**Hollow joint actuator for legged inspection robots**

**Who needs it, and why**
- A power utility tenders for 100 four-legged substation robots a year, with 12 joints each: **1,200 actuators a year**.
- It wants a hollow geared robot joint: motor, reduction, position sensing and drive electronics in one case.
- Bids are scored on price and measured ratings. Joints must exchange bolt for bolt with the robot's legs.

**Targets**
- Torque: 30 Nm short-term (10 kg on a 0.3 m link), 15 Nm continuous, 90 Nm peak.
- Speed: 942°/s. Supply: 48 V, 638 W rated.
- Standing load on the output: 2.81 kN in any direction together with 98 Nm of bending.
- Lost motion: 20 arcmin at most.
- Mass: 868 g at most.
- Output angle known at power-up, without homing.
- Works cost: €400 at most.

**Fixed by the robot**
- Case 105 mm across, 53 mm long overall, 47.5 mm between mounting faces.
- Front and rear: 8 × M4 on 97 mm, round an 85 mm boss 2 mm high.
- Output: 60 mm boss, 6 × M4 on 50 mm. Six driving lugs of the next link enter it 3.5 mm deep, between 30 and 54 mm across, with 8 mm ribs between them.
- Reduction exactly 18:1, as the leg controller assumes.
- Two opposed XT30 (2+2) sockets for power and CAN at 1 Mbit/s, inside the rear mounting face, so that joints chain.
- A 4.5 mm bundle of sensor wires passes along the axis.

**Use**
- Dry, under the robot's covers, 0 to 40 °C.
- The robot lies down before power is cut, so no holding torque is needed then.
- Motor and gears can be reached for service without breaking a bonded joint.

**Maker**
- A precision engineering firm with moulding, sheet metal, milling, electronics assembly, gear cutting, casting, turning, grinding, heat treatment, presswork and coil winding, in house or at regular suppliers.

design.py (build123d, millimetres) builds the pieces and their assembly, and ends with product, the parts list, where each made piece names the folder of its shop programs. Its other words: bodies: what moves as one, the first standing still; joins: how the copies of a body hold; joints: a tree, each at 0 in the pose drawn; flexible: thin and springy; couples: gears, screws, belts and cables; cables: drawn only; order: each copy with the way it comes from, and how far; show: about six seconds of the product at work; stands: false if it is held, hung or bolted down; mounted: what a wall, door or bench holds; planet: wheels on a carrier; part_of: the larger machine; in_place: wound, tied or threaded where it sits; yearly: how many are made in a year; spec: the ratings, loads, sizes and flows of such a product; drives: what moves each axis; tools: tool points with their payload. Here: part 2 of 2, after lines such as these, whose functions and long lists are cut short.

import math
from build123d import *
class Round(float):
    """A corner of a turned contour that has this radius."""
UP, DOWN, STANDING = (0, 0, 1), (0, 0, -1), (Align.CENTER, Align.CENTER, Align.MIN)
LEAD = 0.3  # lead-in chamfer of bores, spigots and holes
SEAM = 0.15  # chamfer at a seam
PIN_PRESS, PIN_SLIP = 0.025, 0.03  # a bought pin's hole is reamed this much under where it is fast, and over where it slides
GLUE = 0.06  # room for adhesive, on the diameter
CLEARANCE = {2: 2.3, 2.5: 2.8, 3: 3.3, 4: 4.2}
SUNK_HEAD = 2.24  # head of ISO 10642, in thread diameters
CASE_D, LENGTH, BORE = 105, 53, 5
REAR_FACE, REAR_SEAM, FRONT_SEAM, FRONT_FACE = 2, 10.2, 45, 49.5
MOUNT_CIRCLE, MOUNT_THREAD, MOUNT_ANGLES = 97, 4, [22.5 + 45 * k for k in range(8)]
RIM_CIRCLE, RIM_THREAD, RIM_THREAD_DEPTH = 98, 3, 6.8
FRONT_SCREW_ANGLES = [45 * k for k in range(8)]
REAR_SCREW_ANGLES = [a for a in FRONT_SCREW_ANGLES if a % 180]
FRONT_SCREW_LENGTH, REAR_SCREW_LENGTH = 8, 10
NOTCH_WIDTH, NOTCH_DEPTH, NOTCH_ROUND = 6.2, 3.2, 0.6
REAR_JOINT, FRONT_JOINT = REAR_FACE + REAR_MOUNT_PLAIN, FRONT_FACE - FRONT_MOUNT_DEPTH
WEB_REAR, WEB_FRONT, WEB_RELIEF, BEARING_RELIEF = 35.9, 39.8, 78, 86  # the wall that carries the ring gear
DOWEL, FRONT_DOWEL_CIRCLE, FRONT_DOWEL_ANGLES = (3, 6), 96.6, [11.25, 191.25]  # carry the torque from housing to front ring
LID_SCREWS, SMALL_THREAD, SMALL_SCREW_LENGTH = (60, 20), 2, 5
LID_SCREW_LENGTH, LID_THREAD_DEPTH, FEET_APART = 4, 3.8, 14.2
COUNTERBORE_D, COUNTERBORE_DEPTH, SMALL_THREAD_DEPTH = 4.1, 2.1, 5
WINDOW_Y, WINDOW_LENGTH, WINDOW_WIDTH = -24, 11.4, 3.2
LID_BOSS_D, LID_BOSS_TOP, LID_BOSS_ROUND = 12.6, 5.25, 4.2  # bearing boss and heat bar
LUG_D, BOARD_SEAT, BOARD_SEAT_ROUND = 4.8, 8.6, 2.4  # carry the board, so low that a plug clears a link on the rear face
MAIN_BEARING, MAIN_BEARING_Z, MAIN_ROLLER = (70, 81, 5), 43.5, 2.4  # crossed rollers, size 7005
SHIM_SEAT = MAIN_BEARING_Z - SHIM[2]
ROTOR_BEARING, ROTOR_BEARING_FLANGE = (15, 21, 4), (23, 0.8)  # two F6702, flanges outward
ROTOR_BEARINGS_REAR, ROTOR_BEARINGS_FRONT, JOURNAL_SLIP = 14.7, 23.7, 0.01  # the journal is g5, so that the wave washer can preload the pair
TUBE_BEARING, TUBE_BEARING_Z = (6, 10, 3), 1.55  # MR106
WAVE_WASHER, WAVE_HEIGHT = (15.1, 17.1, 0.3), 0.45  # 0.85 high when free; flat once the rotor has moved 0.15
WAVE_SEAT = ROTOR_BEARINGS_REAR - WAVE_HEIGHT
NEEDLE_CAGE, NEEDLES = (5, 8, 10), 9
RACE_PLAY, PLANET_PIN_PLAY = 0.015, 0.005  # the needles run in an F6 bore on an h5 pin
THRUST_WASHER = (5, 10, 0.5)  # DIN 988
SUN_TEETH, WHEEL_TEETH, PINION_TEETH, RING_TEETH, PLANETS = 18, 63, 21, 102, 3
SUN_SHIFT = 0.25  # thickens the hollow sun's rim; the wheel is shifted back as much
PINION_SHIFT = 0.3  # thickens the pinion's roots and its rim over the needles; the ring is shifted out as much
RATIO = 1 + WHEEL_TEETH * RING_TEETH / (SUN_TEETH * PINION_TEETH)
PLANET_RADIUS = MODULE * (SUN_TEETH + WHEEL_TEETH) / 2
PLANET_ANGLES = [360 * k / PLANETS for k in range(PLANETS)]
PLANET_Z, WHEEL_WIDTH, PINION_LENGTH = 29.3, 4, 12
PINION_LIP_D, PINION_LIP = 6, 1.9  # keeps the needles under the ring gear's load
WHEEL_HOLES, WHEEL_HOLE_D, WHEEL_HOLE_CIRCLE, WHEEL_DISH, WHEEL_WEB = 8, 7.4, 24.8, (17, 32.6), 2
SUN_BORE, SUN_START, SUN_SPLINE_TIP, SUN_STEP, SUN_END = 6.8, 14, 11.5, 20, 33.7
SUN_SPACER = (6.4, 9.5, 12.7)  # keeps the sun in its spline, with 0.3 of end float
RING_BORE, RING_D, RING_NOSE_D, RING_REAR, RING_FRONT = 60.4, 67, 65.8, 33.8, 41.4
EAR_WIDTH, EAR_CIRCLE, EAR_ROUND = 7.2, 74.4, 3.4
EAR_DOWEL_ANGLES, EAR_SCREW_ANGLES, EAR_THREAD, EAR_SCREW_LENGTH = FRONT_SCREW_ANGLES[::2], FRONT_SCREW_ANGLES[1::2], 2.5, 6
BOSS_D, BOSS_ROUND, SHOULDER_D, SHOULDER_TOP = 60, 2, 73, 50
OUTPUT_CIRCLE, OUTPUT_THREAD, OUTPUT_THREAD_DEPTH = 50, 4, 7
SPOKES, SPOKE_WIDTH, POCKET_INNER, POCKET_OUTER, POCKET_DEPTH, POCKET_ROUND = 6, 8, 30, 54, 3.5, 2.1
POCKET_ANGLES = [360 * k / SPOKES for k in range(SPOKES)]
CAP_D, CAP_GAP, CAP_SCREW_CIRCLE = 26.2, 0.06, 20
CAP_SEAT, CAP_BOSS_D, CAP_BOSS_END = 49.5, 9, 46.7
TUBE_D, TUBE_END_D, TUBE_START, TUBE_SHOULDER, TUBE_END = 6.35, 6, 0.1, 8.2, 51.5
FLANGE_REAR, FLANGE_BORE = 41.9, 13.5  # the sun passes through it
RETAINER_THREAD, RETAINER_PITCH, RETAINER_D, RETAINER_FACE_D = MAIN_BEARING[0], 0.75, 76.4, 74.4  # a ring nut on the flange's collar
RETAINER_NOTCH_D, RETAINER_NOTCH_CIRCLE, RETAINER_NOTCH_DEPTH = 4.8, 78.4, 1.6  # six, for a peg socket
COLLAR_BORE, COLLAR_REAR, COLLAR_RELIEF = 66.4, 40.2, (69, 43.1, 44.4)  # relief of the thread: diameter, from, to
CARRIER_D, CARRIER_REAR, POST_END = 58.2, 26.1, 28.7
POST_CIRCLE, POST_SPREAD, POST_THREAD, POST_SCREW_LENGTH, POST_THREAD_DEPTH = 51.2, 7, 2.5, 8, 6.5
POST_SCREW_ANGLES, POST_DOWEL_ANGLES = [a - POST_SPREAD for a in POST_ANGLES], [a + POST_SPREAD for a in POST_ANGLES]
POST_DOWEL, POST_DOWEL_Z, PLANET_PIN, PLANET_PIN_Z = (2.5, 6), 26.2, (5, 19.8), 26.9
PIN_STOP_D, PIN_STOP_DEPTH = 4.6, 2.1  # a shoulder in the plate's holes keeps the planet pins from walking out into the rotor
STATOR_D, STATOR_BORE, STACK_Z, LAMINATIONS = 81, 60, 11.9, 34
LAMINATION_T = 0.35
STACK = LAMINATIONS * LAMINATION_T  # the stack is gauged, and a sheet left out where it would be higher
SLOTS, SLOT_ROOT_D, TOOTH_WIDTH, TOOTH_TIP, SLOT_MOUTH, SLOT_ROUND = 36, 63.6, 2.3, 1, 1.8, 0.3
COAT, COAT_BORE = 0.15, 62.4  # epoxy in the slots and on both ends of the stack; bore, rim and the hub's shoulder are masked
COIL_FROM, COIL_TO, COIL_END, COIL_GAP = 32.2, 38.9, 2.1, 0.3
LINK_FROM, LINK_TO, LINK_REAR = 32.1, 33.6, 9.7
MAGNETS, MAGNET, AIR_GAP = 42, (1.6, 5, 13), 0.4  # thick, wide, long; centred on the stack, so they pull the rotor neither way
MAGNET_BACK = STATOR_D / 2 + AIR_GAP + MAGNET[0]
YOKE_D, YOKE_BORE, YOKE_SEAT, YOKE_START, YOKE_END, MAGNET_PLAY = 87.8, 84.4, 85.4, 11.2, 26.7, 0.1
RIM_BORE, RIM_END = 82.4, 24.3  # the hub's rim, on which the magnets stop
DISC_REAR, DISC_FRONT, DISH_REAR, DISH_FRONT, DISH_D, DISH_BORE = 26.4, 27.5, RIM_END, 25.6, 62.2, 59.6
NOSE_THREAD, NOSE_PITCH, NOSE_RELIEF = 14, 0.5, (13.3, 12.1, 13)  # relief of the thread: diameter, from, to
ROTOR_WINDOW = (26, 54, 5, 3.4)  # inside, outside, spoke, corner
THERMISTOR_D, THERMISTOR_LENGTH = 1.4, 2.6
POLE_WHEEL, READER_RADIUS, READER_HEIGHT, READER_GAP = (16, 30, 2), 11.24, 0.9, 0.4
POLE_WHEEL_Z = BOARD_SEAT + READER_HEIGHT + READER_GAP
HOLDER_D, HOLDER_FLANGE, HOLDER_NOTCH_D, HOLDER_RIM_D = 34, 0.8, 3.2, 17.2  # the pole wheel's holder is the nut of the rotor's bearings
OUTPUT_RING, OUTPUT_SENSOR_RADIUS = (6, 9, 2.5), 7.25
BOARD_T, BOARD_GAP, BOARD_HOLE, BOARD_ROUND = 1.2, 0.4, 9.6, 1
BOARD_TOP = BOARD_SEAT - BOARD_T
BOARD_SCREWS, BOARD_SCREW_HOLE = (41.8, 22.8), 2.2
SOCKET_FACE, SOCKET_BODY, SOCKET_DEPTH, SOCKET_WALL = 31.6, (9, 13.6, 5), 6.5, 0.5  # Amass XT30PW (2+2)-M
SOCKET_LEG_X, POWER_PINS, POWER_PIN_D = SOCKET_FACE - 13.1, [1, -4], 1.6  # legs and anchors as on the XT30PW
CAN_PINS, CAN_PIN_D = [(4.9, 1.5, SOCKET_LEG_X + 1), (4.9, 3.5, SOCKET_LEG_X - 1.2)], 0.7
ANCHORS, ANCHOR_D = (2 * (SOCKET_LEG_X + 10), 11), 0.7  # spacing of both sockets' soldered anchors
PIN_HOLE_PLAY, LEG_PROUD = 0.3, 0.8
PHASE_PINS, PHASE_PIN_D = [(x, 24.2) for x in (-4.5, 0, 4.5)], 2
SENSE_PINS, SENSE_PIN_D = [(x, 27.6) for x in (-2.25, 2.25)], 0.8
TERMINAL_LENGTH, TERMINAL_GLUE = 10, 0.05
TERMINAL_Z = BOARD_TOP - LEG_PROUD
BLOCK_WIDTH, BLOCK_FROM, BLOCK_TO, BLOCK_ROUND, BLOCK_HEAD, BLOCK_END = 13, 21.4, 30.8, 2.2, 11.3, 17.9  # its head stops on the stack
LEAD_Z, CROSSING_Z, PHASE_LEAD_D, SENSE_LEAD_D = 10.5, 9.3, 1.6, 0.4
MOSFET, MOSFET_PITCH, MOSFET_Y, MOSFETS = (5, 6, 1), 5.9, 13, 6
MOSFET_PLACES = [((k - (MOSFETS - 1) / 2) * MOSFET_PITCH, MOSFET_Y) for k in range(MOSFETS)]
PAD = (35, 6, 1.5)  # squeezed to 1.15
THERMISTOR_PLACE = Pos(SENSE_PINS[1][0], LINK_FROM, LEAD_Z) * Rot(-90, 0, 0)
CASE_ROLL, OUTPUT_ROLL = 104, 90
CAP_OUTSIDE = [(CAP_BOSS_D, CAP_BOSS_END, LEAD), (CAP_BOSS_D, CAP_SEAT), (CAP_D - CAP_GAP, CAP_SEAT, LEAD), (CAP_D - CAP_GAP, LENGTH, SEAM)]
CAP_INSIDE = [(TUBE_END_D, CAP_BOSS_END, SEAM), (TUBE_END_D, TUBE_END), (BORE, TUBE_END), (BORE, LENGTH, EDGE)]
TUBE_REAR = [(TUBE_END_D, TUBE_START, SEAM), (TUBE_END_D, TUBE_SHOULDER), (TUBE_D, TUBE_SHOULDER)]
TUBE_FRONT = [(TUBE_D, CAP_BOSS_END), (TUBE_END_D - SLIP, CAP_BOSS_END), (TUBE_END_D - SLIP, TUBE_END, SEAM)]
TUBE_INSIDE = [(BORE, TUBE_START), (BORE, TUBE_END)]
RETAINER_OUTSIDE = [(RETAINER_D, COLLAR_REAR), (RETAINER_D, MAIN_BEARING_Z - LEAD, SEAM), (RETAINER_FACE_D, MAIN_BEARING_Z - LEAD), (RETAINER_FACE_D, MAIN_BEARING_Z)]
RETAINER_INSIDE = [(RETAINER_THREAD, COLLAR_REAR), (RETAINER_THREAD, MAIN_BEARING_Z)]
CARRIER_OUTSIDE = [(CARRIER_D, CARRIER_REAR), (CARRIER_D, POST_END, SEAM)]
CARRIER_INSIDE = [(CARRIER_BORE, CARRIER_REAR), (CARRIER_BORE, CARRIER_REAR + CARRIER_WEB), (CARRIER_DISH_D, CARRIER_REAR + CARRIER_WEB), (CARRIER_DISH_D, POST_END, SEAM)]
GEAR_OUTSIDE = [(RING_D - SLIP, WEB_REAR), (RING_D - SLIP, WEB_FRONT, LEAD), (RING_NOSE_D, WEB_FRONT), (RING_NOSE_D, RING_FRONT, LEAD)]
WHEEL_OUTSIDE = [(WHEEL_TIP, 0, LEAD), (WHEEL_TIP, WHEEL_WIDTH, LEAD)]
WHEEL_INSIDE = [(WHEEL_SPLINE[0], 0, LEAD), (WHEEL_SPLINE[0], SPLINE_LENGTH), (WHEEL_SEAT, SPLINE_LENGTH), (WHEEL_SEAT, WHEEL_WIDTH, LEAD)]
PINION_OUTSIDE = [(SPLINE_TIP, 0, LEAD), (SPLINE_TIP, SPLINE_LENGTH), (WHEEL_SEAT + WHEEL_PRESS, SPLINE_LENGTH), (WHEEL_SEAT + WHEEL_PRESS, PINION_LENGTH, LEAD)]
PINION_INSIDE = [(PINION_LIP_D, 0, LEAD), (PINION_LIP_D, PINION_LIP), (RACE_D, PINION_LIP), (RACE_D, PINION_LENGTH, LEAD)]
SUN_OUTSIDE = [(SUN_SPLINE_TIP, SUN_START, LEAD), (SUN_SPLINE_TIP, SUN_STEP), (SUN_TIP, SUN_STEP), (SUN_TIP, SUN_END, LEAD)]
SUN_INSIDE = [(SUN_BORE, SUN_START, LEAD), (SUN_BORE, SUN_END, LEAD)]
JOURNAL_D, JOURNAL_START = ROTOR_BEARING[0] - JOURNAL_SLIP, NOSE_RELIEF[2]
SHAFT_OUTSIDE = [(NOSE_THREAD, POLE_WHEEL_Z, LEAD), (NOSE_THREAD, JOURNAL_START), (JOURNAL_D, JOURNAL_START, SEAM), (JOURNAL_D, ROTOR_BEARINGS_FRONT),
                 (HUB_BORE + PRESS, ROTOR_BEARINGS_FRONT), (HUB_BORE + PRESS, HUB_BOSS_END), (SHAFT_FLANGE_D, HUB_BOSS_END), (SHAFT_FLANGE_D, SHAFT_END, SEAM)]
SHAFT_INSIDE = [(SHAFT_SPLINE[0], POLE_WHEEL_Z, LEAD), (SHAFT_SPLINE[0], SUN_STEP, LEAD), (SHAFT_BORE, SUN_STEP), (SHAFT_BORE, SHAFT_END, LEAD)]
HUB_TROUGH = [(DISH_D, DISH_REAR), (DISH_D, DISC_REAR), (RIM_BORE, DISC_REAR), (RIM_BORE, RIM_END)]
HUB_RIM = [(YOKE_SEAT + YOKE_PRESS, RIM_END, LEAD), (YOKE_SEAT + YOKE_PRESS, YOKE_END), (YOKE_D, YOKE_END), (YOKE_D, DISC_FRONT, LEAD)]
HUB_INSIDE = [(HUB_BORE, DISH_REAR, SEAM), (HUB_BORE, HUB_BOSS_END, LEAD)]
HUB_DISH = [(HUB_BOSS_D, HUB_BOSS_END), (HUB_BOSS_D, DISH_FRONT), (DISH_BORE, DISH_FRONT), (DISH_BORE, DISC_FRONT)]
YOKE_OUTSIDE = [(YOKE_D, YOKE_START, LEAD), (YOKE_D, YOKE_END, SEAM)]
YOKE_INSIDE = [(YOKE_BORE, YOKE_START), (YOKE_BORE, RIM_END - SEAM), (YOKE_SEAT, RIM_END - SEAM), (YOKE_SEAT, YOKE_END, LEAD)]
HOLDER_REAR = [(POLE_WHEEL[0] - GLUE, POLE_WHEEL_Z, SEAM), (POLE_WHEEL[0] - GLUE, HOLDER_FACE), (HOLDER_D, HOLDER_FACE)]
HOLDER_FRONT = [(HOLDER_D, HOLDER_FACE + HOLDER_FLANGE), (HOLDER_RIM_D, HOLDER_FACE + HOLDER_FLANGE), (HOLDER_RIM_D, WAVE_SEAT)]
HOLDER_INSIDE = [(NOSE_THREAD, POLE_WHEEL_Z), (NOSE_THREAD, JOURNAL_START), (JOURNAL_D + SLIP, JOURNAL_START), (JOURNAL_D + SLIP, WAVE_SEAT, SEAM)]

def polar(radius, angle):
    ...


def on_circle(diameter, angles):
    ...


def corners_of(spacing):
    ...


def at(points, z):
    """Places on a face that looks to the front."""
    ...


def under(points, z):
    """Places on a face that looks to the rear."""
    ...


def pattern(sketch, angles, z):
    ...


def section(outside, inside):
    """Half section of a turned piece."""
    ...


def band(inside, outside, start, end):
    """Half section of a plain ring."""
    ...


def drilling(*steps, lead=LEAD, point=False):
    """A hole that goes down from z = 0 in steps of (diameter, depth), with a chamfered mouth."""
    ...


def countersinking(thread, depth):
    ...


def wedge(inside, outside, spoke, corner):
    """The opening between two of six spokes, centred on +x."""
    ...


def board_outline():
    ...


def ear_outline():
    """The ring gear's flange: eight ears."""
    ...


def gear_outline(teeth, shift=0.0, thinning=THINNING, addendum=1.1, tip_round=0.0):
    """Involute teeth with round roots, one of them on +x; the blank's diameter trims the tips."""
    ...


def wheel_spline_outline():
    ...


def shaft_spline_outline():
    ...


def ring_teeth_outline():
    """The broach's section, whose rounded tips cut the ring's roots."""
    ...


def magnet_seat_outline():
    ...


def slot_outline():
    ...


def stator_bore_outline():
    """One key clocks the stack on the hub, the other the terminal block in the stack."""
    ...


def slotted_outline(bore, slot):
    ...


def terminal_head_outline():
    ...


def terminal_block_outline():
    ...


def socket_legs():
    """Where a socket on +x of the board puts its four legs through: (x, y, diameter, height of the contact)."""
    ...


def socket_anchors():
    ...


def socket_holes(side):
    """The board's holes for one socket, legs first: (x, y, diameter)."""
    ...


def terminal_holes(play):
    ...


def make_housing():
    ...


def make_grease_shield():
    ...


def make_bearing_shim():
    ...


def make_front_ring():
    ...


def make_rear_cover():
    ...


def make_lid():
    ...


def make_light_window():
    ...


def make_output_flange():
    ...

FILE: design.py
def make_centre_cap():
    with BuildPart() as cap:
        revolve(section(CAP_OUTSIDE, CAP_INSIDE), Axis.Z)
        with at(on_circle(CAP_SCREW_CIRCLE, POCKET_ANGLES), LENGTH):
            add(drilling((COUNTERBORE_D, COUNTERBORE_DEPTH), (CLEARANCE[SMALL_THREAD], LENGTH - CAP_SEAT), lead=0), mode=Mode.SUBTRACT)
    return cap.part


def make_centre_tube():
    with BuildPart() as tube:
        revolve(section(TUBE_REAR + TUBE_FRONT, TUBE_INSIDE), Axis.Z)
    return tube.part


def make_bearing_retainer():
    with BuildPart() as retainer:
        revolve(section(RETAINER_OUTSIDE, RETAINER_INSIDE), Axis.Z)
        with under(on_circle(RETAINER_NOTCH_CIRCLE, POCKET_ANGLES), COLLAR_REAR):
            Hole(RETAINER_NOTCH_D / 2, RETAINER_NOTCH_DEPTH)
    return retainer.part


def make_carrier_plate():
    thickness = POST_END - CARRIER_REAR
    with BuildPart() as plate:
        revolve(section(CARRIER_OUTSIDE, CARRIER_INSIDE), Axis.Z)
        with under(on_circle(POST_CIRCLE, POST_SCREW_ANGLES), CARRIER_REAR):
            add(countersinking(POST_THREAD, thickness), mode=Mode.SUBTRACT)
        with at(on_circle(2 * PLANET_RADIUS, PLANET_ANGLES), POST_END):
            add(drilling((PLANET_PIN[0] + PIN_SLIP - PLANET_PIN_PLAY, PIN_STOP_DEPTH), (PIN_STOP_D, thickness), lead=SEAM), mode=Mode.SUBTRACT)
        with at(on_circle(POST_CIRCLE, POST_DOWEL_ANGLES), POST_END):
            add(drilling((POST_DOWEL[0] + PIN_SLIP, thickness)), mode=Mode.SUBTRACT)
    return plate.part


# ================================================================ gears
def make_ring_gear():
    with BuildPart() as ring:
        revolve(section(GEAR_OUTSIDE, [(0, WEB_REAR), (0, RING_FRONT)]), Axis.Z)
        extrude(pattern(ear_outline(), [0], RING_REAR), WEB_REAR - RING_REAR, UP)
        revolve(section([(RING_BORE + 2 * LEAD, RING_REAR), (RING_BORE, RING_REAR + LEAD), (RING_BORE, RING_FRONT - LEAD), (RING_BORE + 2 * LEAD, RING_FRONT)],
                        [(0, RING_REAR), (0, RING_FRONT)]), Axis.Z, mode=Mode.SUBTRACT)
        extrude(pattern(ring_teeth_outline(), [0], RING_REAR), RING_FRONT - RING_REAR, UP, mode=Mode.SUBTRACT)
        with under(on_circle(EAR_CIRCLE, EAR_SCREW_ANGLES), RING_REAR):
            add(countersinking(EAR_THREAD, WEB_REAR - RING_REAR), mode=Mode.SUBTRACT)
        with under(on_circle(EAR_CIRCLE, EAR_DOWEL_ANGLES), RING_REAR):
            add(drilling((DOWEL[0] + PIN_SLIP, WEB_REAR - RING_REAR)), mode=Mode.SUBTRACT)
    return ring.part


def make_planet_wheel():
    with BuildPart() as wheel:
        revolve(section(WHEEL_OUTSIDE, WHEEL_INSIDE), Axis.Z)
        extrude(gear_outline(WHEEL_TEETH, -SUN_SHIFT), WHEEL_WIDTH, UP, mode=Mode.INTERSECT)
        extrude(wheel_spline_outline(), WHEEL_WIDTH, UP, mode=Mode.SUBTRACT)  # three wheel teeth to each, so any place is in phase
        revolve(band(*WHEEL_DISH, WHEEL_WEB, WHEEL_WIDTH), Axis.Z, mode=Mode.SUBTRACT)
        with PolarLocations(WHEEL_HOLE_CIRCLE / 2, WHEEL_HOLES):
            Hole(WHEEL_HOLE_D / 2)
    return wheel.part


def make_planet_pinion():
    with BuildPart() as pinion:
        revolve(section(PINION_OUTSIDE, PINION_INSIDE), Axis.Z)
        extrude(gear_outline(PINION_TEETH, PINION_SHIFT), PINION_LENGTH, UP, mode=Mode.INTERSECT)
    return pinion.part


def make_sun_gear():
    with BuildPart() as sun:
        revolve(section(SUN_OUTSIDE, SUN_INSIDE), Axis.Z)
        extrude(gear_outline(SUN_TEETH, SUN_SHIFT), LENGTH, UP, mode=Mode.INTERSECT)
    return sun.part


# ================================================================ motor
def make_rotor_shaft():
    with BuildPart() as shaft:  # the hub's seat is knurled
        revolve(section(SHAFT_OUTSIDE, SHAFT_INSIDE), Axis.Z)
        revolve(band(NOSE_RELIEF[0], JOURNAL_D, *NOSE_RELIEF[1:]), Axis.Z, mode=Mode.SUBTRACT)
        extrude(shaft_spline_outline(), SUN_STEP, UP, mode=Mode.SUBTRACT)
    return shaft.part


def make_rotor_hub():
    with BuildPart() as hub:
        revolve(section(HUB_TROUGH + HUB_RIM, HUB_INSIDE + HUB_DISH), Axis.Z)
        extrude(pattern(wedge(*ROTOR_WINDOW), POCKET_ANGLES, DISH_REAR), DISH_FRONT - DISH_REAR, UP, mode=Mode.SUBTRACT)
    return hub.part


def make_rotor_yoke():
    with BuildPart() as yoke:
        revolve(section(YOKE_OUTSIDE, YOKE_INSIDE), Axis.Z)
        extrude(magnet_seat_outline(), YOKE_END, UP, mode=Mode.SUBTRACT)
    return yoke.part


def make_stator_lamination():
    with BuildPart() as lamination:
        extrude(slotted_outline(stator_bore_outline(), slot_outline()), LAMINATION_T, UP)
    return lamination.part


def make_stator_insulation():
    """The epoxy coat between stack and winding."""
    with BuildSketch() as bore:
        Circle(COAT_BORE / 2)
    with BuildSketch() as slot:
        add(slot_outline())
        offset(amount=-COAT, kind=Kind.INTERSECTION)
    with BuildPart() as coat:
        extrude(pattern(slotted_outline(bore.sketch, slot.sketch), [0], STACK_Z - COAT), STACK + 2 * COAT, UP)
        extrude(pattern(slotted_outline(stator_bore_outline(), slot_outline()), [0], STACK_Z), STACK, UP, mode=Mode.SUBTRACT)
    return coat.part


def make_stator_winding():
    """Thirty-six tooth coils in star, and the ring of their links."""
    # A coil is 13 turns of 0.71 wire, a phase two paths of six coils; drawn solid
    middle = STACK_Z + STACK / 2
    with BuildPart() as coil:
        for radius in (COIL_FROM, COIL_TO):
            with BuildSketch(Plane.YZ.offset(radius)):
                with Locations((0, middle)):
                    RectangleRounded(2 * radius * math.tan(math.pi / SLOTS) - COIL_GAP, STACK + 2 * COIL_END, COIL_END)
        loft(ruled=True)
        with Locations((0, 0, middle)):
            Box(STATOR_D, TOOTH_WIDTH + 2 * COAT, STACK + 2 * COAT, mode=Mode.SUBTRACT)
    with BuildPart() as winding:
        revolve(band(2 * LINK_FROM, 2 * LINK_TO, LINK_REAR, STACK_Z - COIL_GAP), Axis.Z)
        with PolarLocations(0, SLOTS):
            add(coil.part)
        with Locations(THERMISTOR_PLACE):
            Cylinder((THERMISTOR_D + GLUE) / 2, 2 * THERMISTOR_LENGTH, mode=Mode.SUBTRACT)
    return winding.part


def make_terminal_block():
    with BuildPart() as block:
        extrude(pattern(terminal_head_outline(), [0], BLOCK_HEAD), STACK_Z - BLOCK_HEAD, UP)
        extrude(pattern(terminal_block_outline(), [0], STACK_Z), BLOCK_END - STACK_Z, UP)
        for x, y, d in terminal_holes(TERMINAL_GLUE):
            with under([(x, y)], BLOCK_HEAD):
                add(drilling((d, TERMINAL_Z + TERMINAL_LENGTH - BLOCK_HEAD), lead=0, point=True), mode=Mode.SUBTRACT)
    return block.part


def make_thermistor():
    with BuildPart() as bead:
        Cylinder(THERMISTOR_D / 2, THERMISTOR_LENGTH, align=STANDING)
    return bead.part


def make_rotor_magnet():
    with BuildPart() as magnet:
        Box(*MAGNET, align=(Align.MAX, Align.CENTER, Align.MAX))
    return magnet.part


# ================================================================ encoders and driver
def make_rotor_magnet_holder():
    with BuildPart() as holder:
        revolve(section(HOLDER_REAR + HOLDER_FRONT, HOLDER_INSIDE), Axis.Z)
        with at(on_circle(HOLDER_D, [0, 180]), WAVE_SEAT):  # for a pin spanner
            Hole(HOLDER_NOTCH_D / 2)
    return holder.part


def make_driver_board():
    with BuildPart() as board:
        extrude(board_outline(), BOARD_T, UP)
        Hole(BOARD_HOLE / 2)
        with Locations(*corners_of(BOARD_SCREWS)):
            Hole(BOARD_SCREW_HOLE / 2)
        for x, y, d in socket_holes(1) + socket_holes(-1) + terminal_holes(PIN_HOLE_PLAY):
            with Locations((x, y)):
                Hole(d / 2)
    return board.part


def make_socket_contacts_solids():
    pins = []
    for x, y, d, z in socket_legs():
        with BuildPart() as pin:
            with BuildLine(Plane.XZ.offset(-y)) as path:
                FilletPolyline((x, -BOARD_T - LEG_PROUD), (x, z), (SOCKET_FACE - SOCKET_WALL, z), radius=0.8 * d)
            with BuildSketch(Plane((x, y, -BOARD_T - LEG_PROUD))):
                Circle(d / 2)
            sweep(path=path.line)
            fillet(pin.faces().sort_by(Axis.X)[-1].edges(), 0.4 * d)
        pins.append(pin.part)
    with BuildPart() as anchors:
        with at(socket_anchors(), -BOARD_T - LEG_PROUD):
            Cylinder(ANCHOR_D / 2, BOARD_T + LEG_PROUD + SOCKET_WALL, align=STANDING)
    return pins + list(anchors.solids())


def make_socket_shell():
    """XT30 (2+2): two power and two CAN contacts behind a keyed mouth."""
    length, width, height = SOCKET_BODY
    with BuildPart() as shell:
        with Locations((SOCKET_FACE, 0, 0)):
            Box(length, width, height, align=(Align.MAX, Align.CENTER, Align.MIN))
        with BuildSketch(Plane.YZ.offset(SOCKET_FACE)) as mouth:
            with Locations((0, height / 2)):
                Rectangle(width - 2 * SOCKET_WALL, height - 2 * SOCKET_WALL)
            chamfer(mouth.vertices().group_by(Axis.X)[0], 2 * SOCKET_WALL)
            with Locations((CAN_PINS[0][0] - POWER_PIN_D, height / 2)):
                Rectangle(SOCKET_WALL, height, mode=Mode.SUBTRACT)
        extrude(amount=-SOCKET_DEPTH, mode=Mode.SUBTRACT)
        add(make_socket_contacts_solids(), mode=Mode.SUBTRACT)
    return shell.part

def make_socket_contacts():
    with BuildPart() as contacts:
        add(make_socket_contacts_solids())
    return contacts.part


def make_block(size):
    with BuildPart() as block:
        Box(*size, align=STANDING)
    return block.part


# ================================================================ standard parts
def make_flat_ring(size, play=0.0):
    bore, outside, width = size
    with BuildPart() as ring:
        revolve(band(bore + play, outside, 0, width), Axis.Z)
    return ring.part


def make_main_bearing_outer():
    bore, outside, width = MAIN_BEARING
    track, reach = (bore + outside) / 2, MAIN_ROLLER * 0.707
    with BuildPart() as ring:  # the V is the rollers' track
        revolve(section([(outside, 0, LEAD), (outside, width, LEAD)],
                        [(track + 0.5, 0), (track + 0.5, width / 2 - reach), (track + 0.5 + 2 * reach, width / 2), (track + 0.5, width / 2 + reach), (track + 0.5, width)]), Axis.Z)
    return ring.part


def make_main_bearing_inner():
    bore, outside, width = MAIN_BEARING
    track, reach = (bore + outside) / 2, MAIN_ROLLER * 0.707
    with BuildPart() as ring:  # the row of crossed rollers is one ridge on this ring
        revolve(section([(track - 0.5, 0), (track - 0.5, width / 2 - reach), (track + 0.4, width / 2 - reach), (track + 0.4 + 2 * reach, width / 2),
                         (track + 0.4, width / 2 + reach), (track - 0.5, width / 2 + reach), (track - 0.5, width)], [(bore, 0, LEAD), (bore, width, LEAD)]), Axis.Z)
    return ring.part


def ball_track(size):
    """Diameter of the balls' circle, and of a ball."""
    return (size[0] + size[1]) / 2, (size[1] - size[0]) * 0.28


def make_bearing_inner(size):
    track, ball = ball_track(size)
    with BuildPart() as ring:
        revolve(section([(track - 0.6 * ball, 0), (track - 0.6 * ball, size[2])], [(size[0], 0, SEAM), (size[0], size[2], SEAM)]), Axis.Z)
        with Locations((0, 0, size[2] / 2)):
            Torus(track / 2, ball * 0.51, mode=Mode.SUBTRACT)
    return ring.part


def make_bearing_outer(size, flange=None):
    # Shields and balls are one body with the outer ring
    track, ball = ball_track(size)
    with BuildPart() as ring:
        revolve(section([(size[1], 0, SEAM), (size[1], size[2], SEAM)], [(track + 0.6 * ball, 0), (track + 0.6 * ball, size[2])]), Axis.Z)
        if flange:
            revolve(band(size[1] - 4 * SEAM, flange[0], 0, flange[1]), Axis.Z)
        for start in (SEAM, size[2] - 2 * SEAM):
            revolve(band(track - 0.6 * ball + 2 * SEAM, track + ball, start, start + SEAM), Axis.Z)
        with Locations((0, 0, size[2] / 2)):
            with PolarLocations(track / 2, int(1.6 * track / ball)):
                Sphere(ball / 2)
    return ring.part


def make_needle_cage():
    bore, outside, length = NEEDLE_CAGE
    needle, track = (outside - bore) / 2, (outside + bore) / 2
    with BuildPart() as cage:
        revolve(band(track - 0.5 * needle, track + 0.5 * needle, 0, length), Axis.Z)
        with Locations((0, 0, length / 2)):
            with PolarLocations(track / 2, NEEDLES):
                Cylinder(needle / 2, length - needle)
    return cage.part


def make_wave_washer():
    bore, outside, sheet = WAVE_WASHER
    wave = (WAVE_HEIGHT - sheet) / 2
    rim = lambda d: Edge.make_spline([(*polar(d / 2, a), wave + wave * math.cos(math.radians(3 * a))) for a in range(0, 360, 10)], periodic=True)
    with BuildPart() as washer:
        extrude(Face.make_surface_from_curves(rim(bore), rim(outside)), sheet, UP)
    return washer.part


def make_dowel(size, play=0.0):
    with BuildPart() as pin:
        Cylinder((size[0] - play) / 2, size[1], align=STANDING)
        chamfer(pin.edges().filter_by(GeomType.CIRCLE), size[0] / 10)
    return pin.part


def make_screw(thread, length, head, key, socket_top, socket_depth):
    """A socket screw from its head's contour, which starts on the shank."""
    with BuildPart() as screw:
        revolve(section([(thread, -length, 0.12 * thread)] + head, [(0, -length), (0, socket_top)]), Axis.Z)
        with BuildSketch(Plane.XY.offset(socket_top)):
            RegularPolygon(key / 2, 6, major_radius=False)
        extrude(amount=-socket_depth, mode=Mode.SUBTRACT)
    return screw.part


def make_cap_screw(thread, length):  # ISO 4762
    head, key = {2: (3.8, 1.5), 3: (5.5, 2.5)}[thread]
    return make_screw(thread, length, [(thread, 0), (head, 0), (head, thread, Round(thread / 8))], key, thread, 0.55 * thread)


def make_sunk_screw(thread, length):  # ISO 10642
    head, key = SUNK_HEAD * thread, {2.5: 1.5}[thread]
    return make_screw(thread, length, [(thread, (thread - head) / 2), (head, 0)], key, 0, 0.44 * thread)


# ================================================================ assembly
AXIS = Location(Plane((0, 0, CASE_D / 2), (0, 1, 0), (1, 0, 0)))
TURNED = OUTPUT_ROLL - CASE_ROLL  # how far the output stands from the place where the teeth line up on x
CASE = AXIS * Rot(0, 0, CASE_ROLL)
OUTPUT = AXIS * Rot(0, 0, OUTPUT_ROLL)
ROTOR = CASE * Rot(0, 0, RATIO * TURNED)
PLANET_SPIN = -RING_TEETH / PINION_TEETH
PLANET = [OUTPUT * Rot(0, 0, a) * Pos(PLANET_RADIUS, 0, PLANET_Z) * Rot(0, 0, PLANET_SPIN * TURNED) for a in PLANET_ANGLES]
BOARD = CASE * Pos(0, 0, BOARD_SEAT) * Rot(0, 180, 0)
ON_BOARD = BOARD * Pos(0, 0, BOARD_T)
PIN_PLACES = on_circle(2 * PLANET_RADIUS, PLANET_ANGLES)
ROTOR_BEARING_PLACES = [Pos(0, 0, ROTOR_BEARINGS_REAR), Pos(0, 0, ROTOR_BEARINGS_FRONT) * Rot(180, 0, 0)]

if __name__ == "__main__":
    lamination, magnet, wheel, pinion, cage = make_stator_lamination(), make_rotor_magnet(), make_planet_wheel(), make_planet_pinion(), make_needle_cage()
    shell, contacts, mosfet, washer = make_socket_shell(), make_socket_contacts(), make_block(MOSFET), make_flat_ring(THRUST_WASHER, GLUE)
    front_screw, rear_screw = make_cap_screw(RIM_THREAD, FRONT_SCREW_LENGTH), make_cap_screw(RIM_THREAD, REAR_SCREW_LENGTH)
    small_screw, lid_screw = make_cap_screw(SMALL_THREAD, SMALL_SCREW_LENGTH), make_cap_screw(SMALL_THREAD, LID_SCREW_LENGTH)
    ear_screw, post_screw = make_sunk_screw(EAR_THREAD, EAR_SCREW_LENGTH), make_sunk_screw(POST_THREAD, POST_SCREW_LENGTH)
    planet_pin, post_dowel, dowel = make_dowel(PLANET_PIN, PLANET_PIN_PLAY), make_dowel(POST_DOWEL), make_dowel(DOWEL)
    phase_pin, sense_pin = make_dowel((PHASE_PIN_D, TERMINAL_LENGTH)), make_dowel((SENSE_PIN_D, TERMINAL_LENGTH))
    rotor_outer, rotor_inner = make_bearing_outer(ROTOR_BEARING, ROTOR_BEARING_FLANGE), make_bearing_inner(ROTOR_BEARING)
    assembly = Compound(children=[
        CASE * make_housing(),  # Housing-1
        CASE * make_front_ring(),  # Front ring-1
        CASE * make_rear_cover(),  # Rear cover-1
        CASE * make_lid(),  # Lid-1
        CASE * Pos(0, WINDOW_Y) * make_light_window(),  # Light window-1
        *[CASE * p * front_screw for p in at(on_circle(RIM_CIRCLE, FRONT_SCREW_ANGLES), FRONT_FACE - NOTCH_DEPTH)],  # Front screw
        *[CASE * p * dowel for p in at(on_circle(FRONT_DOWEL_CIRCLE, FRONT_DOWEL_ANGLES), FRONT_JOINT - DOWEL[1] / 2)],  # Front dowel
        *[CASE * p * rear_screw for p in under(on_circle(RIM_CIRCLE, REAR_SCREW_ANGLES), REAR_FACE + NOTCH_DEPTH)],  # Rear screw
        *[CASE * p * lid_screw for p in under(corners_of(LID_SCREWS), COUNTERBORE_DEPTH)],  # Lid screw
        CASE * make_ring_gear(),  # Ring gear-1
        *[CASE * p * ear_screw for p in under(on_circle(EAR_CIRCLE, EAR_SCREW_ANGLES), RING_REAR)],  # Ring gear screw
        *[CASE * p * dowel for p in under(on_circle(EAR_CIRCLE, EAR_DOWEL_ANGLES), WEB_FRONT)],  # Ring gear dowel
        CASE * make_grease_shield(),  # Grease shield-1
        CASE * Pos(0, 0, SHIM_SEAT) * make_bearing_shim(),  # Bearing shim-1
        CASE * Pos(0, 0, MAIN_BEARING_Z) * make_main_bearing_outer(),  # Main bearing outer ring-1
        OUTPUT * Pos(0, 0, MAIN_BEARING_Z) * make_main_bearing_inner(),  # Main bearing inner ring-1
        OUTPUT * make_output_flange(),  # Output flange-1
        OUTPUT * make_bearing_retainer(),  # Bearing retainer-1
        OUTPUT * make_carrier_plate(),  # Carrier plate-1
        *[OUTPUT * p * post_screw for p in under(on_circle(POST_CIRCLE, POST_SCREW_ANGLES), CARRIER_REAR)],  # Carrier screw
        *[OUTPUT * p * post_dowel for p in at(on_circle(POST_CIRCLE, POST_DOWEL_ANGLES), POST_DOWEL_Z)],  # Carrier dowel
        *[OUTPUT * p * planet_pin for p in at(PIN_PLACES, PLANET_PIN_Z)],  # Planet pin
        *[OUTPUT * p * washer for p in [*under(PIN_PLACES, FLANGE_REAR), *at(PIN_PLACES, POST_END)]],  # Thrust washer
        OUTPUT * make_centre_cap(),  # Centre cap-1
        OUTPUT * make_centre_tube(),  # Centre tube-1
        OUTPUT * Pos(0, 0, CAP_BOSS_END - SUN_SPACER[2]) * make_flat_ring(SUN_SPACER),  # Sun spacer-1
        *[OUTPUT * p * small_screw for p in at(on_circle(CAP_SCREW_CIRCLE, POCKET_ANGLES), LENGTH - COUNTERBORE_DEPTH)],  # Cap screw
        *[p * wheel for p in PLANET],  # Planet wheel
        *[p * pinion for p in PLANET],  # Planet pinion
        *[p * Pos(0, 0, (PINION_LIP + PINION_LENGTH - NEEDLE_CAGE[2]) / 2) * cage for p in PLANET],  # Needle cage
        ROTOR * make_sun_gear(),  # Sun gear-1
        ROTOR * make_rotor_shaft(),  # Rotor shaft-1
        ROTOR * make_rotor_hub(),  # Rotor hub-1
        ROTOR * make_rotor_yoke(),  # Rotor yoke-1
        *[ROTOR * Rot(0, 0, 360 * k / MAGNETS) * Pos(MAGNET_BACK, 0, RIM_END) * magnet for k in range(MAGNETS)],  # Rotor magnet
        *[CASE * p * rotor_outer for p in ROTOR_BEARING_PLACES],  # Rotor bearing outer ring
        *[ROTOR * p * rotor_inner for p in ROTOR_BEARING_PLACES],  # Rotor bearing inner ring
        ROTOR * Pos(0, 0, WAVE_SEAT) * make_wave_washer(),  # Wave washer-1
        CASE * Pos(0, 0, TUBE_BEARING_Z) * make_bearing_outer(TUBE_BEARING),  # Tube bearing outer ring-1
        OUTPUT * Pos(0, 0, TUBE_BEARING_Z) * make_bearing_inner(TUBE_BEARING),  # Tube bearing inner ring-1
        *[CASE * Pos(0, 0, STACK_Z + k * LAMINATION_T) * lamination for k in range(LAMINATIONS)],  # Stator lamination
        CASE * make_stator_insulation(),  # Stator insulation-1
        CASE * make_stator_winding(),  # Stator winding-1
        CASE * THERMISTOR_PLACE * make_thermistor(),  # Winding thermistor-1
        CASE * make_terminal_block(),  # Terminal block-1
        *[CASE * p * phase_pin for p in at(PHASE_PINS, TERMINAL_Z)],  # Phase pin
        *[CASE * p * sense_pin for p in at(SENSE_PINS, TERMINAL_Z)],  # Thermistor pin
        ROTOR * make_rotor_magnet_holder(),  # Rotor magnet holder-1
        ROTOR * Pos(0, 0, POLE_WHEEL_Z) * make_flat_ring(POLE_WHEEL),  # Rotor encoder magnet-1
        OUTPUT * Pos(0, 0, TUBE_SHOULDER - OUTPUT_RING[2]) * make_flat_ring(OUTPUT_RING, GLUE),  # Output encoder magnet-1
        BOARD * make_driver_board(),  # Driver board-1
        *[CASE * p * small_screw for p in under(corners_of(BOARD_SCREWS), BOARD_TOP)],  # Board screw
        *[ON_BOARD * Rot(0, 0, a) * shell for a in (0, 180)],  # Socket shell
        *[ON_BOARD * Rot(0, 0, a) * contacts for a in (0, 180)],  # Socket contacts
        *[ON_BOARD * Pos(x, y) * mosfet for x, y in MOSFET_PLACES],  # MOSFET
        CASE * Pos(0, MOSFET_Y, LID_BOSS_TOP) * make_block(PAD),  # Thermal pad-1
    ])


def copies(name, count):
    return [f"{name}-{k + 1}" for k in range(count)]


def made(folder, material, finish):
    return {"folder": folder, "material": material, "finish": finish}


def bought(name, material, finish, grams):
    return {"bought": name, "material": material, "finish": finish, "grams": grams}


def point(frame, x, y, z):
    return list((frame * Pos(x, y, z)).position)


def threaded(male, d, pitch, start, end):
    return {"threads": [{"male": male, "d": d, "pitch": pitch, "from": [0, 0, start], "to": [0, 0, end]}]}


def lead(d, finish, x, z, *way):
    """A lead from the winding's links at x and z, through the hub's slot, to its pin."""
    return {"d": d, "finish": finish, "through": [["case", point(CASE, *p)] for p in ((x, math.sqrt(LINK_FROM ** 2 - x ** 2), z), *way)]}


BLACK, FRONT, REAR = "black anodised aluminium", [1, 0, 0], [-1, 0, 0]
ALUMINIUM, ALLOY, GEAR_STEEL, TOUGH_STEEL = "aluminium 6061-T6", "aluminium 7075-T6", "case-hardening steel 16MnCr5", "alloy steel 42CrMo4"
MAIN_NAME = "crossed roller bearing 7005, 70 x 81 x 5, 2.81 kN"
ROTOR_NAME, TUBE_NAME = "flanged ball bearing F6702-ZZ C3, 15 x 21 x 4", "ball bearing MR106-ZZ, 6 x 10 x 3"
SOCKET_NAME = "power and CAN socket XT30PW (2+2)-M, 15 A rated, 30 A peak"
TERMINAL_COPIES = copies("Phase pin", len(PHASE_PINS)) + copies("Thermistor pin", len(SENSE_PINS))
LAMINATION_COPIES, MAGNET_COPIES = copies("Stator lamination", LAMINATIONS), copies("Rotor magnet", MAGNETS)
EAR_DOWEL_COPIES, FRONT_DOWEL_COPIES = copies("Ring gear dowel", len(EAR_DOWEL_ANGLES)), copies("Front dowel", len(FRONT_DOWEL_ANGLES))
SCREWS = [("Front screw", len(FRONT_SCREW_ANGLES), "Housing-1"), ("Rear screw", len(REAR_SCREW_ANGLES), "Housing-1"), ("Ring gear screw", len(EAR_SCREW_ANGLES), "Housing-1"),
          ("Lid screw", 4, "Rear cover-1"), ("Board screw", 4, "Rear cover-1"),
          ("Carrier screw", PLANETS, "Output flange-1"), ("Cap screw", SPOKES, "Output flange-1")]
PLANET_NUMBERS = range(1, PLANETS + 1)

product = {
    "name": "Hollow planetary robot joint actuator, 105 x 53, 18:1",
    "yearly": 1200,
    "pieces": {
        "Housing": made("housing", ALUMINIUM, BLACK),
        "Front ring": made("front_ring", ALLOY, BLACK),
        "Rear cover": made("rear_cover", ALUMINIUM, BLACK),
        "Grease shield": made("grease_shield", ALUMINIUM, "aluminium"),
        "Bearing shim": made("bearing_shim", "stainless steel 304", "stainless steel"),
        "Lid": made("lid", ALUMINIUM, BLACK),
        "Light window": made("light_window", "acrylic", "#8c8c90 translucent plastic"),
        "Output flange": made("output_flange", ALLOY, BLACK) | threaded(True, RETAINER_THREAD, RETAINER_PITCH, COLLAR_REAR, COLLAR_RELIEF[1]),
        "Centre cap": made("centre_cap", ALUMINIUM, BLACK),
        "Centre tube": made("centre_tube", ALUMINIUM, BLACK),
        "Bearing retainer": made("bearing_retainer", TOUGH_STEEL, "blackened steel") | threaded(False, RETAINER_THREAD, RETAINER_PITCH, COLLAR_REAR, MAIN_BEARING_Z),
        "Carrier plate": made("carrier_plate", ALLOY, "aluminium"),
        "Ring gear": made("ring_gear", TOUGH_STEEL, "steel"),
        "Planet wheel": made("planet_wheel", GEAR_STEEL, "steel"),
        "Planet pinion": made("planet_pinion", GEAR_STEEL, "steel"),
        "Sun gear": made("sun_gear", GEAR_STEEL, "steel"),
        "Rotor shaft": made("rotor_shaft", TOUGH_STEEL, "steel") | threaded(True, NOSE_THREAD, NOSE_PITCH, POLE_WHEEL_Z, NOSE_RELIEF[1]),
        "Rotor hub": made("rotor_hub", ALLOY, "aluminium"),
        "Rotor yoke": made("rotor_yoke", "steel C45", "nickel"),
        "Stator lamination": made("stator_lamination", "electrical steel M270-35A", "dark steel"),
        "Terminal block": made("terminal_block", "phenolic laminate", "brown plastic"),
        "Rotor magnet holder": made("rotor_magnet_holder", ALLOY, "aluminium") | threaded(False, NOSE_THREAD, NOSE_PITCH, POLE_WHEEL_Z, JOURNAL_START),
        "Driver board": made("driver_board", "FR4", "black"),
        # Only powder and wire are bought: the stack is coated, wound and varnished
        "Stator insulation": bought("insulating epoxy resin powder for stator slots, class H, 30 kV/mm", "epoxy resin", "green plastic", 2.6),
        "Stator winding": bought("enamelled copper wire, class 180, wound as a three-phase motor winding, 48 V, 15.9 A rated, 60 A peak", "copper", "copper", 60),
        "Winding thermistor": bought("NTC thermistor 10 k, glass bead", "glass", "black", 0.01),
        "Phase pin": bought("solder pin 2 x 10, tinned copper", "copper", "tin", 0.28),
        "Thermistor pin": bought("solder pin 0.8 x 10, tinned copper", "copper", "tin", 0.04),
        # The magnets and the wave washer are made to order by their suppliers.
        "Rotor magnet": bought("block magnet 13 x 5 x 1.6, N45SH", "neodymium magnet", "nickel", 0.78),
        "Rotor encoder magnet": bought("nonius pole wheel 30 x 16 x 2 for iC-MU, 32 and 31 pole pairs, bonded ferrite magnet", "bonded ferrite on a steel disc", "dark grey", 5.5),
        "Output encoder magnet": bought("ring magnet 9 x 6 x 2.5, magnetised across, neodymium N38SH", "neodymium magnet", "nickel", 0.66),
        "Main bearing outer ring": bought(MAIN_NAME, "bearing steel", "ground steel", 20),
        "Main bearing inner ring": bought(MAIN_NAME, "bearing steel", "ground steel", 20),
        "Rotor bearing outer ring": bought(ROTOR_NAME, "bearing steel", "ground steel", 2.5),
        "Rotor bearing inner ring": bought(ROTOR_NAME, "bearing steel", "ground steel", 1.3),
        "Tube bearing outer ring": bought(TUBE_NAME, "bearing steel", "ground steel", 0.45),
        "Tube bearing inner ring": bought(TUBE_NAME, "bearing steel", "ground steel", 0.25),
        "Needle cage": bought("needle roller bearing cage K 5 x 8 x 10", "bearing steel 100Cr6 needles in a cage", "bright steel", 1),
        "Planet pin": bought("hardened ground pin 5 h5 x 19.8, bearing steel, ISO 3096", "hardened steel, 60 HRC", "ground steel", 3.04),
        "Thrust washer": bought("shim ring 5 x 10 x 0.5, steel, DIN 988", "steel strip, cold rolled", "steel", 0.231),
        "Sun spacer": bought("nylon round spacer 6.4 x 9.5 x 12.7", "PA6", "white plastic", 0.56),
        "Wave washer": {**bought("wave spring washer for bearing 6702, 17.1 x 15.1 x 0.3, 20 N", "spring steel", "bright steel", 0.12), "flexible": True},
        "Socket shell": bought(SOCKET_NAME, "PA6-GF30 V0", "black plastic", 0.5),
        "Socket contacts": bought(SOCKET_NAME, "brass", "gold", 0.7),
        "MOSFET": bought("MOSFET BSC040N10NS5, 100 V 100 A, 5 x 6", "epoxy and copper", "black plastic", 0.1),
        "Thermal pad": bought("self-adhesive thermal pad 35 x 6 x 1.5, 6 W/mK", "silicone", "light blue rubber", 0.9),
        "Front screw": {"bought": "ISO4762 M3x8", "finish": "stainless steel"},
        "Rear screw": {"bought": "ISO4762 M3x10", "finish": "stainless steel"},
        "Lid screw": {"bought": "ISO4762 M2x4", "finish": "stainless steel"},
        "Cap screw": {"bought": "ISO4762 M2x5", "finish": "stainless steel"},
        "Board screw": {"bought": "ISO4762 M2x5", "finish": "stainless steel"},
        "Ring gear screw": {"bought": "ISO10642 M2.5x6"},
        "Carrier screw": {"bought": "ISO10642 M2.5x8"},
        "Front dowel": {"bought": "ISO2338 3x6"},
        "Ring gear dowel": {"bought": "ISO2338 3x6"},
        "Carrier dowel": {"bought": "ISO2338 2.5x6"},
    },
    "bodies": {
        "case": ["Housing-1"],
        "output": ["Output flange-1", "Main bearing inner ring-1", "Bearing retainer-1", "Carrier plate-1", "Centre cap-1", "Centre tube-1",
                   "Sun spacer-1", "Tube bearing inner ring-1", "Output encoder magnet-1", *copies("Carrier screw", PLANETS), *copies("Carrier dowel", PLANETS),
                   *copies("Planet pin", PLANETS), *copies("Thrust washer", 2 * PLANETS), *copies("Cap screw", SPOKES)],
        "rotor": ["Rotor shaft-1", "Rotor hub-1", "Sun gear-1", "Rotor yoke-1", *MAGNET_COPIES, *copies("Rotor bearing inner ring", 2), "Wave washer-1",
                  "Rotor magnet holder-1", "Rotor encoder magnet-1"],
        **{f"planet {n}": [f"Planet pinion-{n}", f"Planet wheel-{n}", f"Needle cage-{n}"] for n in PLANET_NUMBERS},
    },
    "joins": [
        *[[a, b, "glue"] for a, b in zip(LAMINATION_COPIES, LAMINATION_COPIES[1:])],  # bonding varnish
        *[[c, "Rear cover-1", "glue"] for c in LAMINATION_COPIES[:-1]],  # the last sheet stands beyond the hub
        *[["Stator insulation-1", c, "glue"] for c in (LAMINATION_COPIES[0], LAMINATION_COPIES[-1])],  # it is fused onto every sheet
        ["Stator winding-1", "Stator insulation-1", "glue"], ["Winding thermistor-1", "Stator winding-1", "glue"],  # varnish
        *[["Terminal block-1", c, "glue"] for c in TERMINAL_COPIES + LAMINATION_COPIES[:1]],  # and to the sheets in front of the first
        *[[c, "Rotor yoke-1", "glue"] for c in MAGNET_COPIES],
        *[["Rotor hub-1", c, how] for c in ("Rotor yoke-1", "Rotor shaft-1") for how in ("press", "glue")],
        *[[c, "Rear cover-1", "press"] for c in copies("Rotor bearing outer ring", 2)],
        ["Main bearing outer ring-1", "Front ring-1", "press"], ["Grease shield-1", "Housing-1", "press"],
        ["Ring gear-1", "Housing-1", "glue"],  # retaining compound fills the play of pilot and dowels
        ["Bearing retainer-1", "Output flange-1", "glue"], ["Rotor magnet holder-1", "Rotor shaft-1", "glue"],  # medium threadlocker, as the joint turns both ways
        ["Rotor encoder magnet-1", "Rotor magnet holder-1", "glue"], ["Output encoder magnet-1", "Centre tube-1", "glue"],
        ["Centre tube-1", "Centre cap-1", "glue"],
        *[[c, "Lid-1", "glue"] for c in ("Tube bearing outer ring-1", "Light window-1", "Thermal pad-1")],
        *[[f"Planet wheel-{n}", f"Planet pinion-{n}", how] for n in PLANET_NUMBERS for how in ("press", "glue")],  # retaining compound fills the spline's play
        *[[c, "Output flange-1", "press"] for c in copies("Planet pin", PLANETS) + copies("Carrier dowel", PLANETS)],
        *[[c, "Housing-1", "press"] for c in EAR_DOWEL_COPIES + FRONT_DOWEL_COPIES],
        *[[c, nut, "glue"] for name, count, nut in SCREWS for c in copies(name, count)],  # medium threadlocker
        *[[c, "Driver board-1", "solder"] for c in [*copies("Socket contacts", 2), *TERMINAL_COPIES, *copies("MOSFET", MOSFETS)]],
    ],
    "joints": [
        {"name": "output", "type": "hinge", "on": "case", "moves": "output", "at": point(CASE, 0, 0, MAIN_BEARING_Z + MAIN_BEARING[2] / 2), "axis": FRONT},
        {"name": "rotor", "type": "hinge", "on": "case", "moves": "rotor", "at": point(CASE, 0, 0, (ROTOR_BEARINGS_REAR + ROTOR_BEARINGS_FRONT) / 2), "axis": FRONT},
        *[{"name": f"planet {n}", "type": "hinge", "on": "output", "moves": f"planet {n}", "at": point(PLANET[n - 1], 0, 0, PINION_LENGTH / 2), "axis": FRONT} for n in PLANET_NUMBERS],
    ],
    # The room in front of the grease shield is packed with grease, which isn't drawn
    "couples": [
        {"follows": "rotor", "drive": "output", "ratio": RATIO, "between": ["Sun gear-1", "Planet wheel-1"], "planet": True},
        *[{"follows": f"planet {n}", "drive": "output", "ratio": PLANET_SPIN, "between": [f"Planet pinion-{n}", "Ring gear-1"], "planet": True} for n in PLANET_NUMBERS],
    ],
    "drives": [{"joint": "output", "by": ["Stator winding-1", "Rotor magnet-1"], "rated": 30, "peak": 90, "speed": 942, "brake": False}],
    "tools": [{"on": "Output flange-1", "at": point(OUTPUT, 0, 0, LENGTH), "payload_kg": 10}],  # no link is sold with it: the rated 30 Nm holds 10 kg on one of 0.3 m
    # Rails: 48 V from the robot through either XT30 (2+2) socket, 13.3 A rated, 24 A peak, passed on to the next joint by the other;
    #   12 V, 0.3 A, from the LM5164, for the gates; 5 V, 0.3 A, from the AP63205 behind it; 3.3 V, 0.15 A, from the AP2112K behind that.
    # DC link: 23 ceramic capacitors of 10 uF 100 V, about 75 uF at 48 V; each bears 0.3 A of ripple at rated torque and 1.1 A at peak, of 3 A allowed.
    # Over-voltage: at 58 V the controller's comparator shorts the phases through the low MOSFETs, so a braking motor stops feeding the link;
    #   an SMDJ54A clamps what is left at 87 V, and all that lies on the 48 V rail is rated 100 V.
    # Motor: bridge of six 100 V MOSFETs on a DRV8353S with three 0.5 mOhm shunts, 60 A peak; three leads to the phase pins, which are soldered into the board.
    # Winding thermistor: two leads to its own pins, read by the STM32G431. A second thermistor lies on the board beside the shunts.
    # Rotor encoder: an iC-MU under the board, over the pole wheel. Output encoder: an MA600 on the board, beside the tube's ring. Both on SPI; no cable.
    # Commands: CAN at 1 Mbit/s on both sockets, through the TCAN332; the robot's harness terminates the bus.
    # There is no brake, stop input or fuse: the robot fuses and cuts the 48 V, and the driver trips on current, voltage and heat.
    "cables": [
        *[lead(PHASE_LEAD_D, colour + " rubber", x, LEAD_Z, (x, y + PHASE_PIN_D / 2, LEAD_Z)) for (x, y), colour in zip(PHASE_PINS, ("red", "yellow", "blue"))],
        lead(SENSE_LEAD_D, "white rubber", SENSE_PINS[1][0], LEAD_Z + SENSE_LEAD_D, (*SENSE_PINS[1], LEAD_Z + SENSE_LEAD_D)),
        lead(SENSE_LEAD_D, "white rubber", SENSE_PINS[1][0], LEAD_Z - SENSE_LEAD_D, (SENSE_PINS[1][0] / 2, STATOR_BORE / 2, CROSSING_Z), (*SENSE_PINS[0], CROSSING_Z)),
    ],
    "order": [
        {"group": "terminals", "steps": [
            {"put": ["Terminal block-1"]},
            {"put": TERMINAL_COPIES, "from": REAR, "travel": 8}]},
        {"group": "stator", "steps": [
            {"put": LAMINATION_COPIES[:1]},
            *[{"put": [c], "from": FRONT, "travel": 5} for c in LAMINATION_COPIES[1:]],
            {"put": ["Stator insulation-1"], "in_place": "poured"},
            {"put": ["Stator winding-1"], "in_place": "wound"},
            {"put": ["Winding thermistor-1"], "from": list((CASE * Pos(0, -1, 0)).position - CASE.position), "travel": 8},
            {"put": ["@terminals"], "from": REAR, "travel": 15}]},  # the leads are cut to length and soldered to the pins now, in the open
        {"group": "rotor", "steps": [
            {"put": ["Rotor hub-1"]},
            {"put": ["Rotor shaft-1"], "from": FRONT, "travel": 25},
            {"put": ["Rotor yoke-1"], "from": REAR, "travel": 25},
            {"put": MAGNET_COPIES, "from": REAR, "travel": 20}]},
        {"group": "rotor encoder", "steps": [
            {"put": ["Rotor magnet holder-1"]},
            {"put": ["Rotor encoder magnet-1"], "from": REAR, "travel": 6}]},
        {"group": "driver", "steps": [
            {"put": ["Driver board-1"]},
            {"put": copies("MOSFET", MOSFETS), "from": REAR, "travel": 10},  # they are reflowed with the board's other parts
            *[{"put": [f"Socket shell-{n}", f"Socket contacts-{n}"], "from": REAR, "travel": 10} for n in (1, 2)]]},
        {"group": "motor", "steps": [  # it goes in, and comes out for service, as one unit
            {"put": ["Rear cover-1"]},
            *[{"put": [f"Rotor bearing outer ring-{n}", f"Rotor bearing inner ring-{n}"], "from": way, "travel": 25} for n, way in ((1, REAR), (2, FRONT))],
            {"put": ["@stator"], "from": FRONT, "travel": 25},
            {"put": ["@rotor"], "from": FRONT, "travel": 25},  # a 15 mm mandrel on the shaft's thread runs in both bearings before the magnets reach the stack, and lets it down
            {"put": ["Wave washer-1"], "from": REAR, "travel": 20},
            {"put": ["@rotor encoder"], "from": REAR, "travel": 20},
            {"put": ["@driver"], "from": REAR, "travel": 20},
            {"put": copies("Board screw", 4), "from": REAR, "travel": 20}]},
        *[{"group": f"planet {n}", "steps": [
            {"put": [f"Planet wheel-{n}"]},
            {"put": [f"Planet pinion-{n}"], "from": FRONT, "travel": 10},  # in a jig that holds a tooth of each gear, so that the three planets are timed alike
            {"put": [f"Needle cage-{n}"], "from": FRONT, "travel": 15}]} for n in PLANET_NUMBERS],
        {"group": "main bearing", "steps": [
            {"put": ["Front ring-1"]},
            {"put": ["Main bearing outer ring-1", "Main bearing inner ring-1"], "from": REAR, "travel": 10}]},
        {"group": "output", "steps": [
            {"put": ["Output flange-1"]},
            {"put": copies("Planet pin", PLANETS) + copies("Carrier dowel", PLANETS), "from": REAR, "travel": 25},
            {"put": ["@main bearing"], "from": REAR, "travel": 30},
            {"put": ["Bearing retainer-1"], "from": REAR, "travel": 25}]},
        {"group": "tube", "steps": [  # it too comes out as one unit, after the six cap screws
            {"put": ["Centre cap-1"]},
            {"put": ["Centre tube-1"], "from": REAR, "travel": 10},
            *[{"put": [c], "from": REAR, "travel": 50} for c in ("Sun spacer-1", "Sun gear-1", "Output encoder magnet-1")]]},
        {"group": "lid", "steps": [
            {"put": ["Lid-1"]},
            {"put": ["Light window-1"], "from": REAR, "travel": 5},
            {"put": ["Thermal pad-1"], "from": FRONT, "travel": 5},
            {"put": ["Tube bearing outer ring-1", "Tube bearing inner ring-1"], "from": FRONT, "travel": 10}]},
        {"put": ["Housing-1"]},
        {"put": ["Ring gear-1"], "from": REAR, "travel": 40},
        {"put": EAR_DOWEL_COPIES, "from": REAR, "travel": 40},
        {"put": copies("Ring gear screw", len(EAR_SCREW_ANGLES)), "from": REAR, "travel": 40},
        {"put": FRONT_DOWEL_COPIES, "from": FRONT, "travel": 10},
        {"put": ["Bearing shim-1"], "from": FRONT, "travel": 10},  # the thinnest that leaves the front ring 0.02 or more off its joint face
        {"put": ["@output"], "from": FRONT, "travel": 30},
        {"put": copies("Front screw", len(FRONT_SCREW_ANGLES)), "from": FRONT, "travel": 20},
        {"put": copies("Thrust washer", PLANETS), "from": REAR, "travel": 40},
        *[{"put": [f"@planet {n}"], "from": REAR, "travel": 40} for n in PLANET_NUMBERS],  # phased on a dummy sun
        {"put": copies("Thrust washer", 2 * PLANETS)[PLANETS:], "from": REAR, "travel": 30},
        {"put": ["Carrier plate-1"], "from": REAR, "travel": 30},
        {"put": copies("Carrier screw", PLANETS), "from": REAR, "travel": 30},
        {"put": ["Grease shield-1"], "from": REAR, "travel": 30},
        {"put": ["@motor"], "from": REAR, "travel": 30},
        {"put": copies("Rear screw", len(REAR_SCREW_ANGLES)), "from": REAR, "travel": 25},
        {"put": ["@tube"], "from": FRONT, "travel": 60},
        {"put": copies("Cap screw", SPOKES), "from": FRONT, "travel": 15},
        {"put": ["@lid"], "from": REAR, "travel": 15},
        {"put": copies("Lid screw", 4), "from": REAR, "travel": 15},
    ],
    "show": [{"move": {"output": 120}, "seconds": 1.5}, {"move": {"output": -90}, "seconds": 1.5}, {"move": {"output": 360}, "seconds": 3, "steady": True}],
    "stands": False,
    "mounted": ["Rear cover-1", "Housing-1"],
    "part_of": "legged robot",
    "spec": {
        "size": [LENGTH, CASE_D, CASE_D], "grams": 868, "volts": 48, "watts": 638,
        "mates": [["Front ring-1", f"PCD {MOUNT_CIRCLE}"], ["Rear cover-1", f"PCD {MOUNT_CIRCLE}"], ["Output flange-1", f"PCD {OUTPUT_CIRCLE}"]],
        "loads": [{"joint": "output", "newton_metres": 90},
                  *[{"on": "Output flange-1", "newtons": 2810, "way": way, "at": point(OUTPUT, 35, 0, SHOULDER_TOP)} for way in (FRONT, REAR, list(DOWN))]],
    },
}
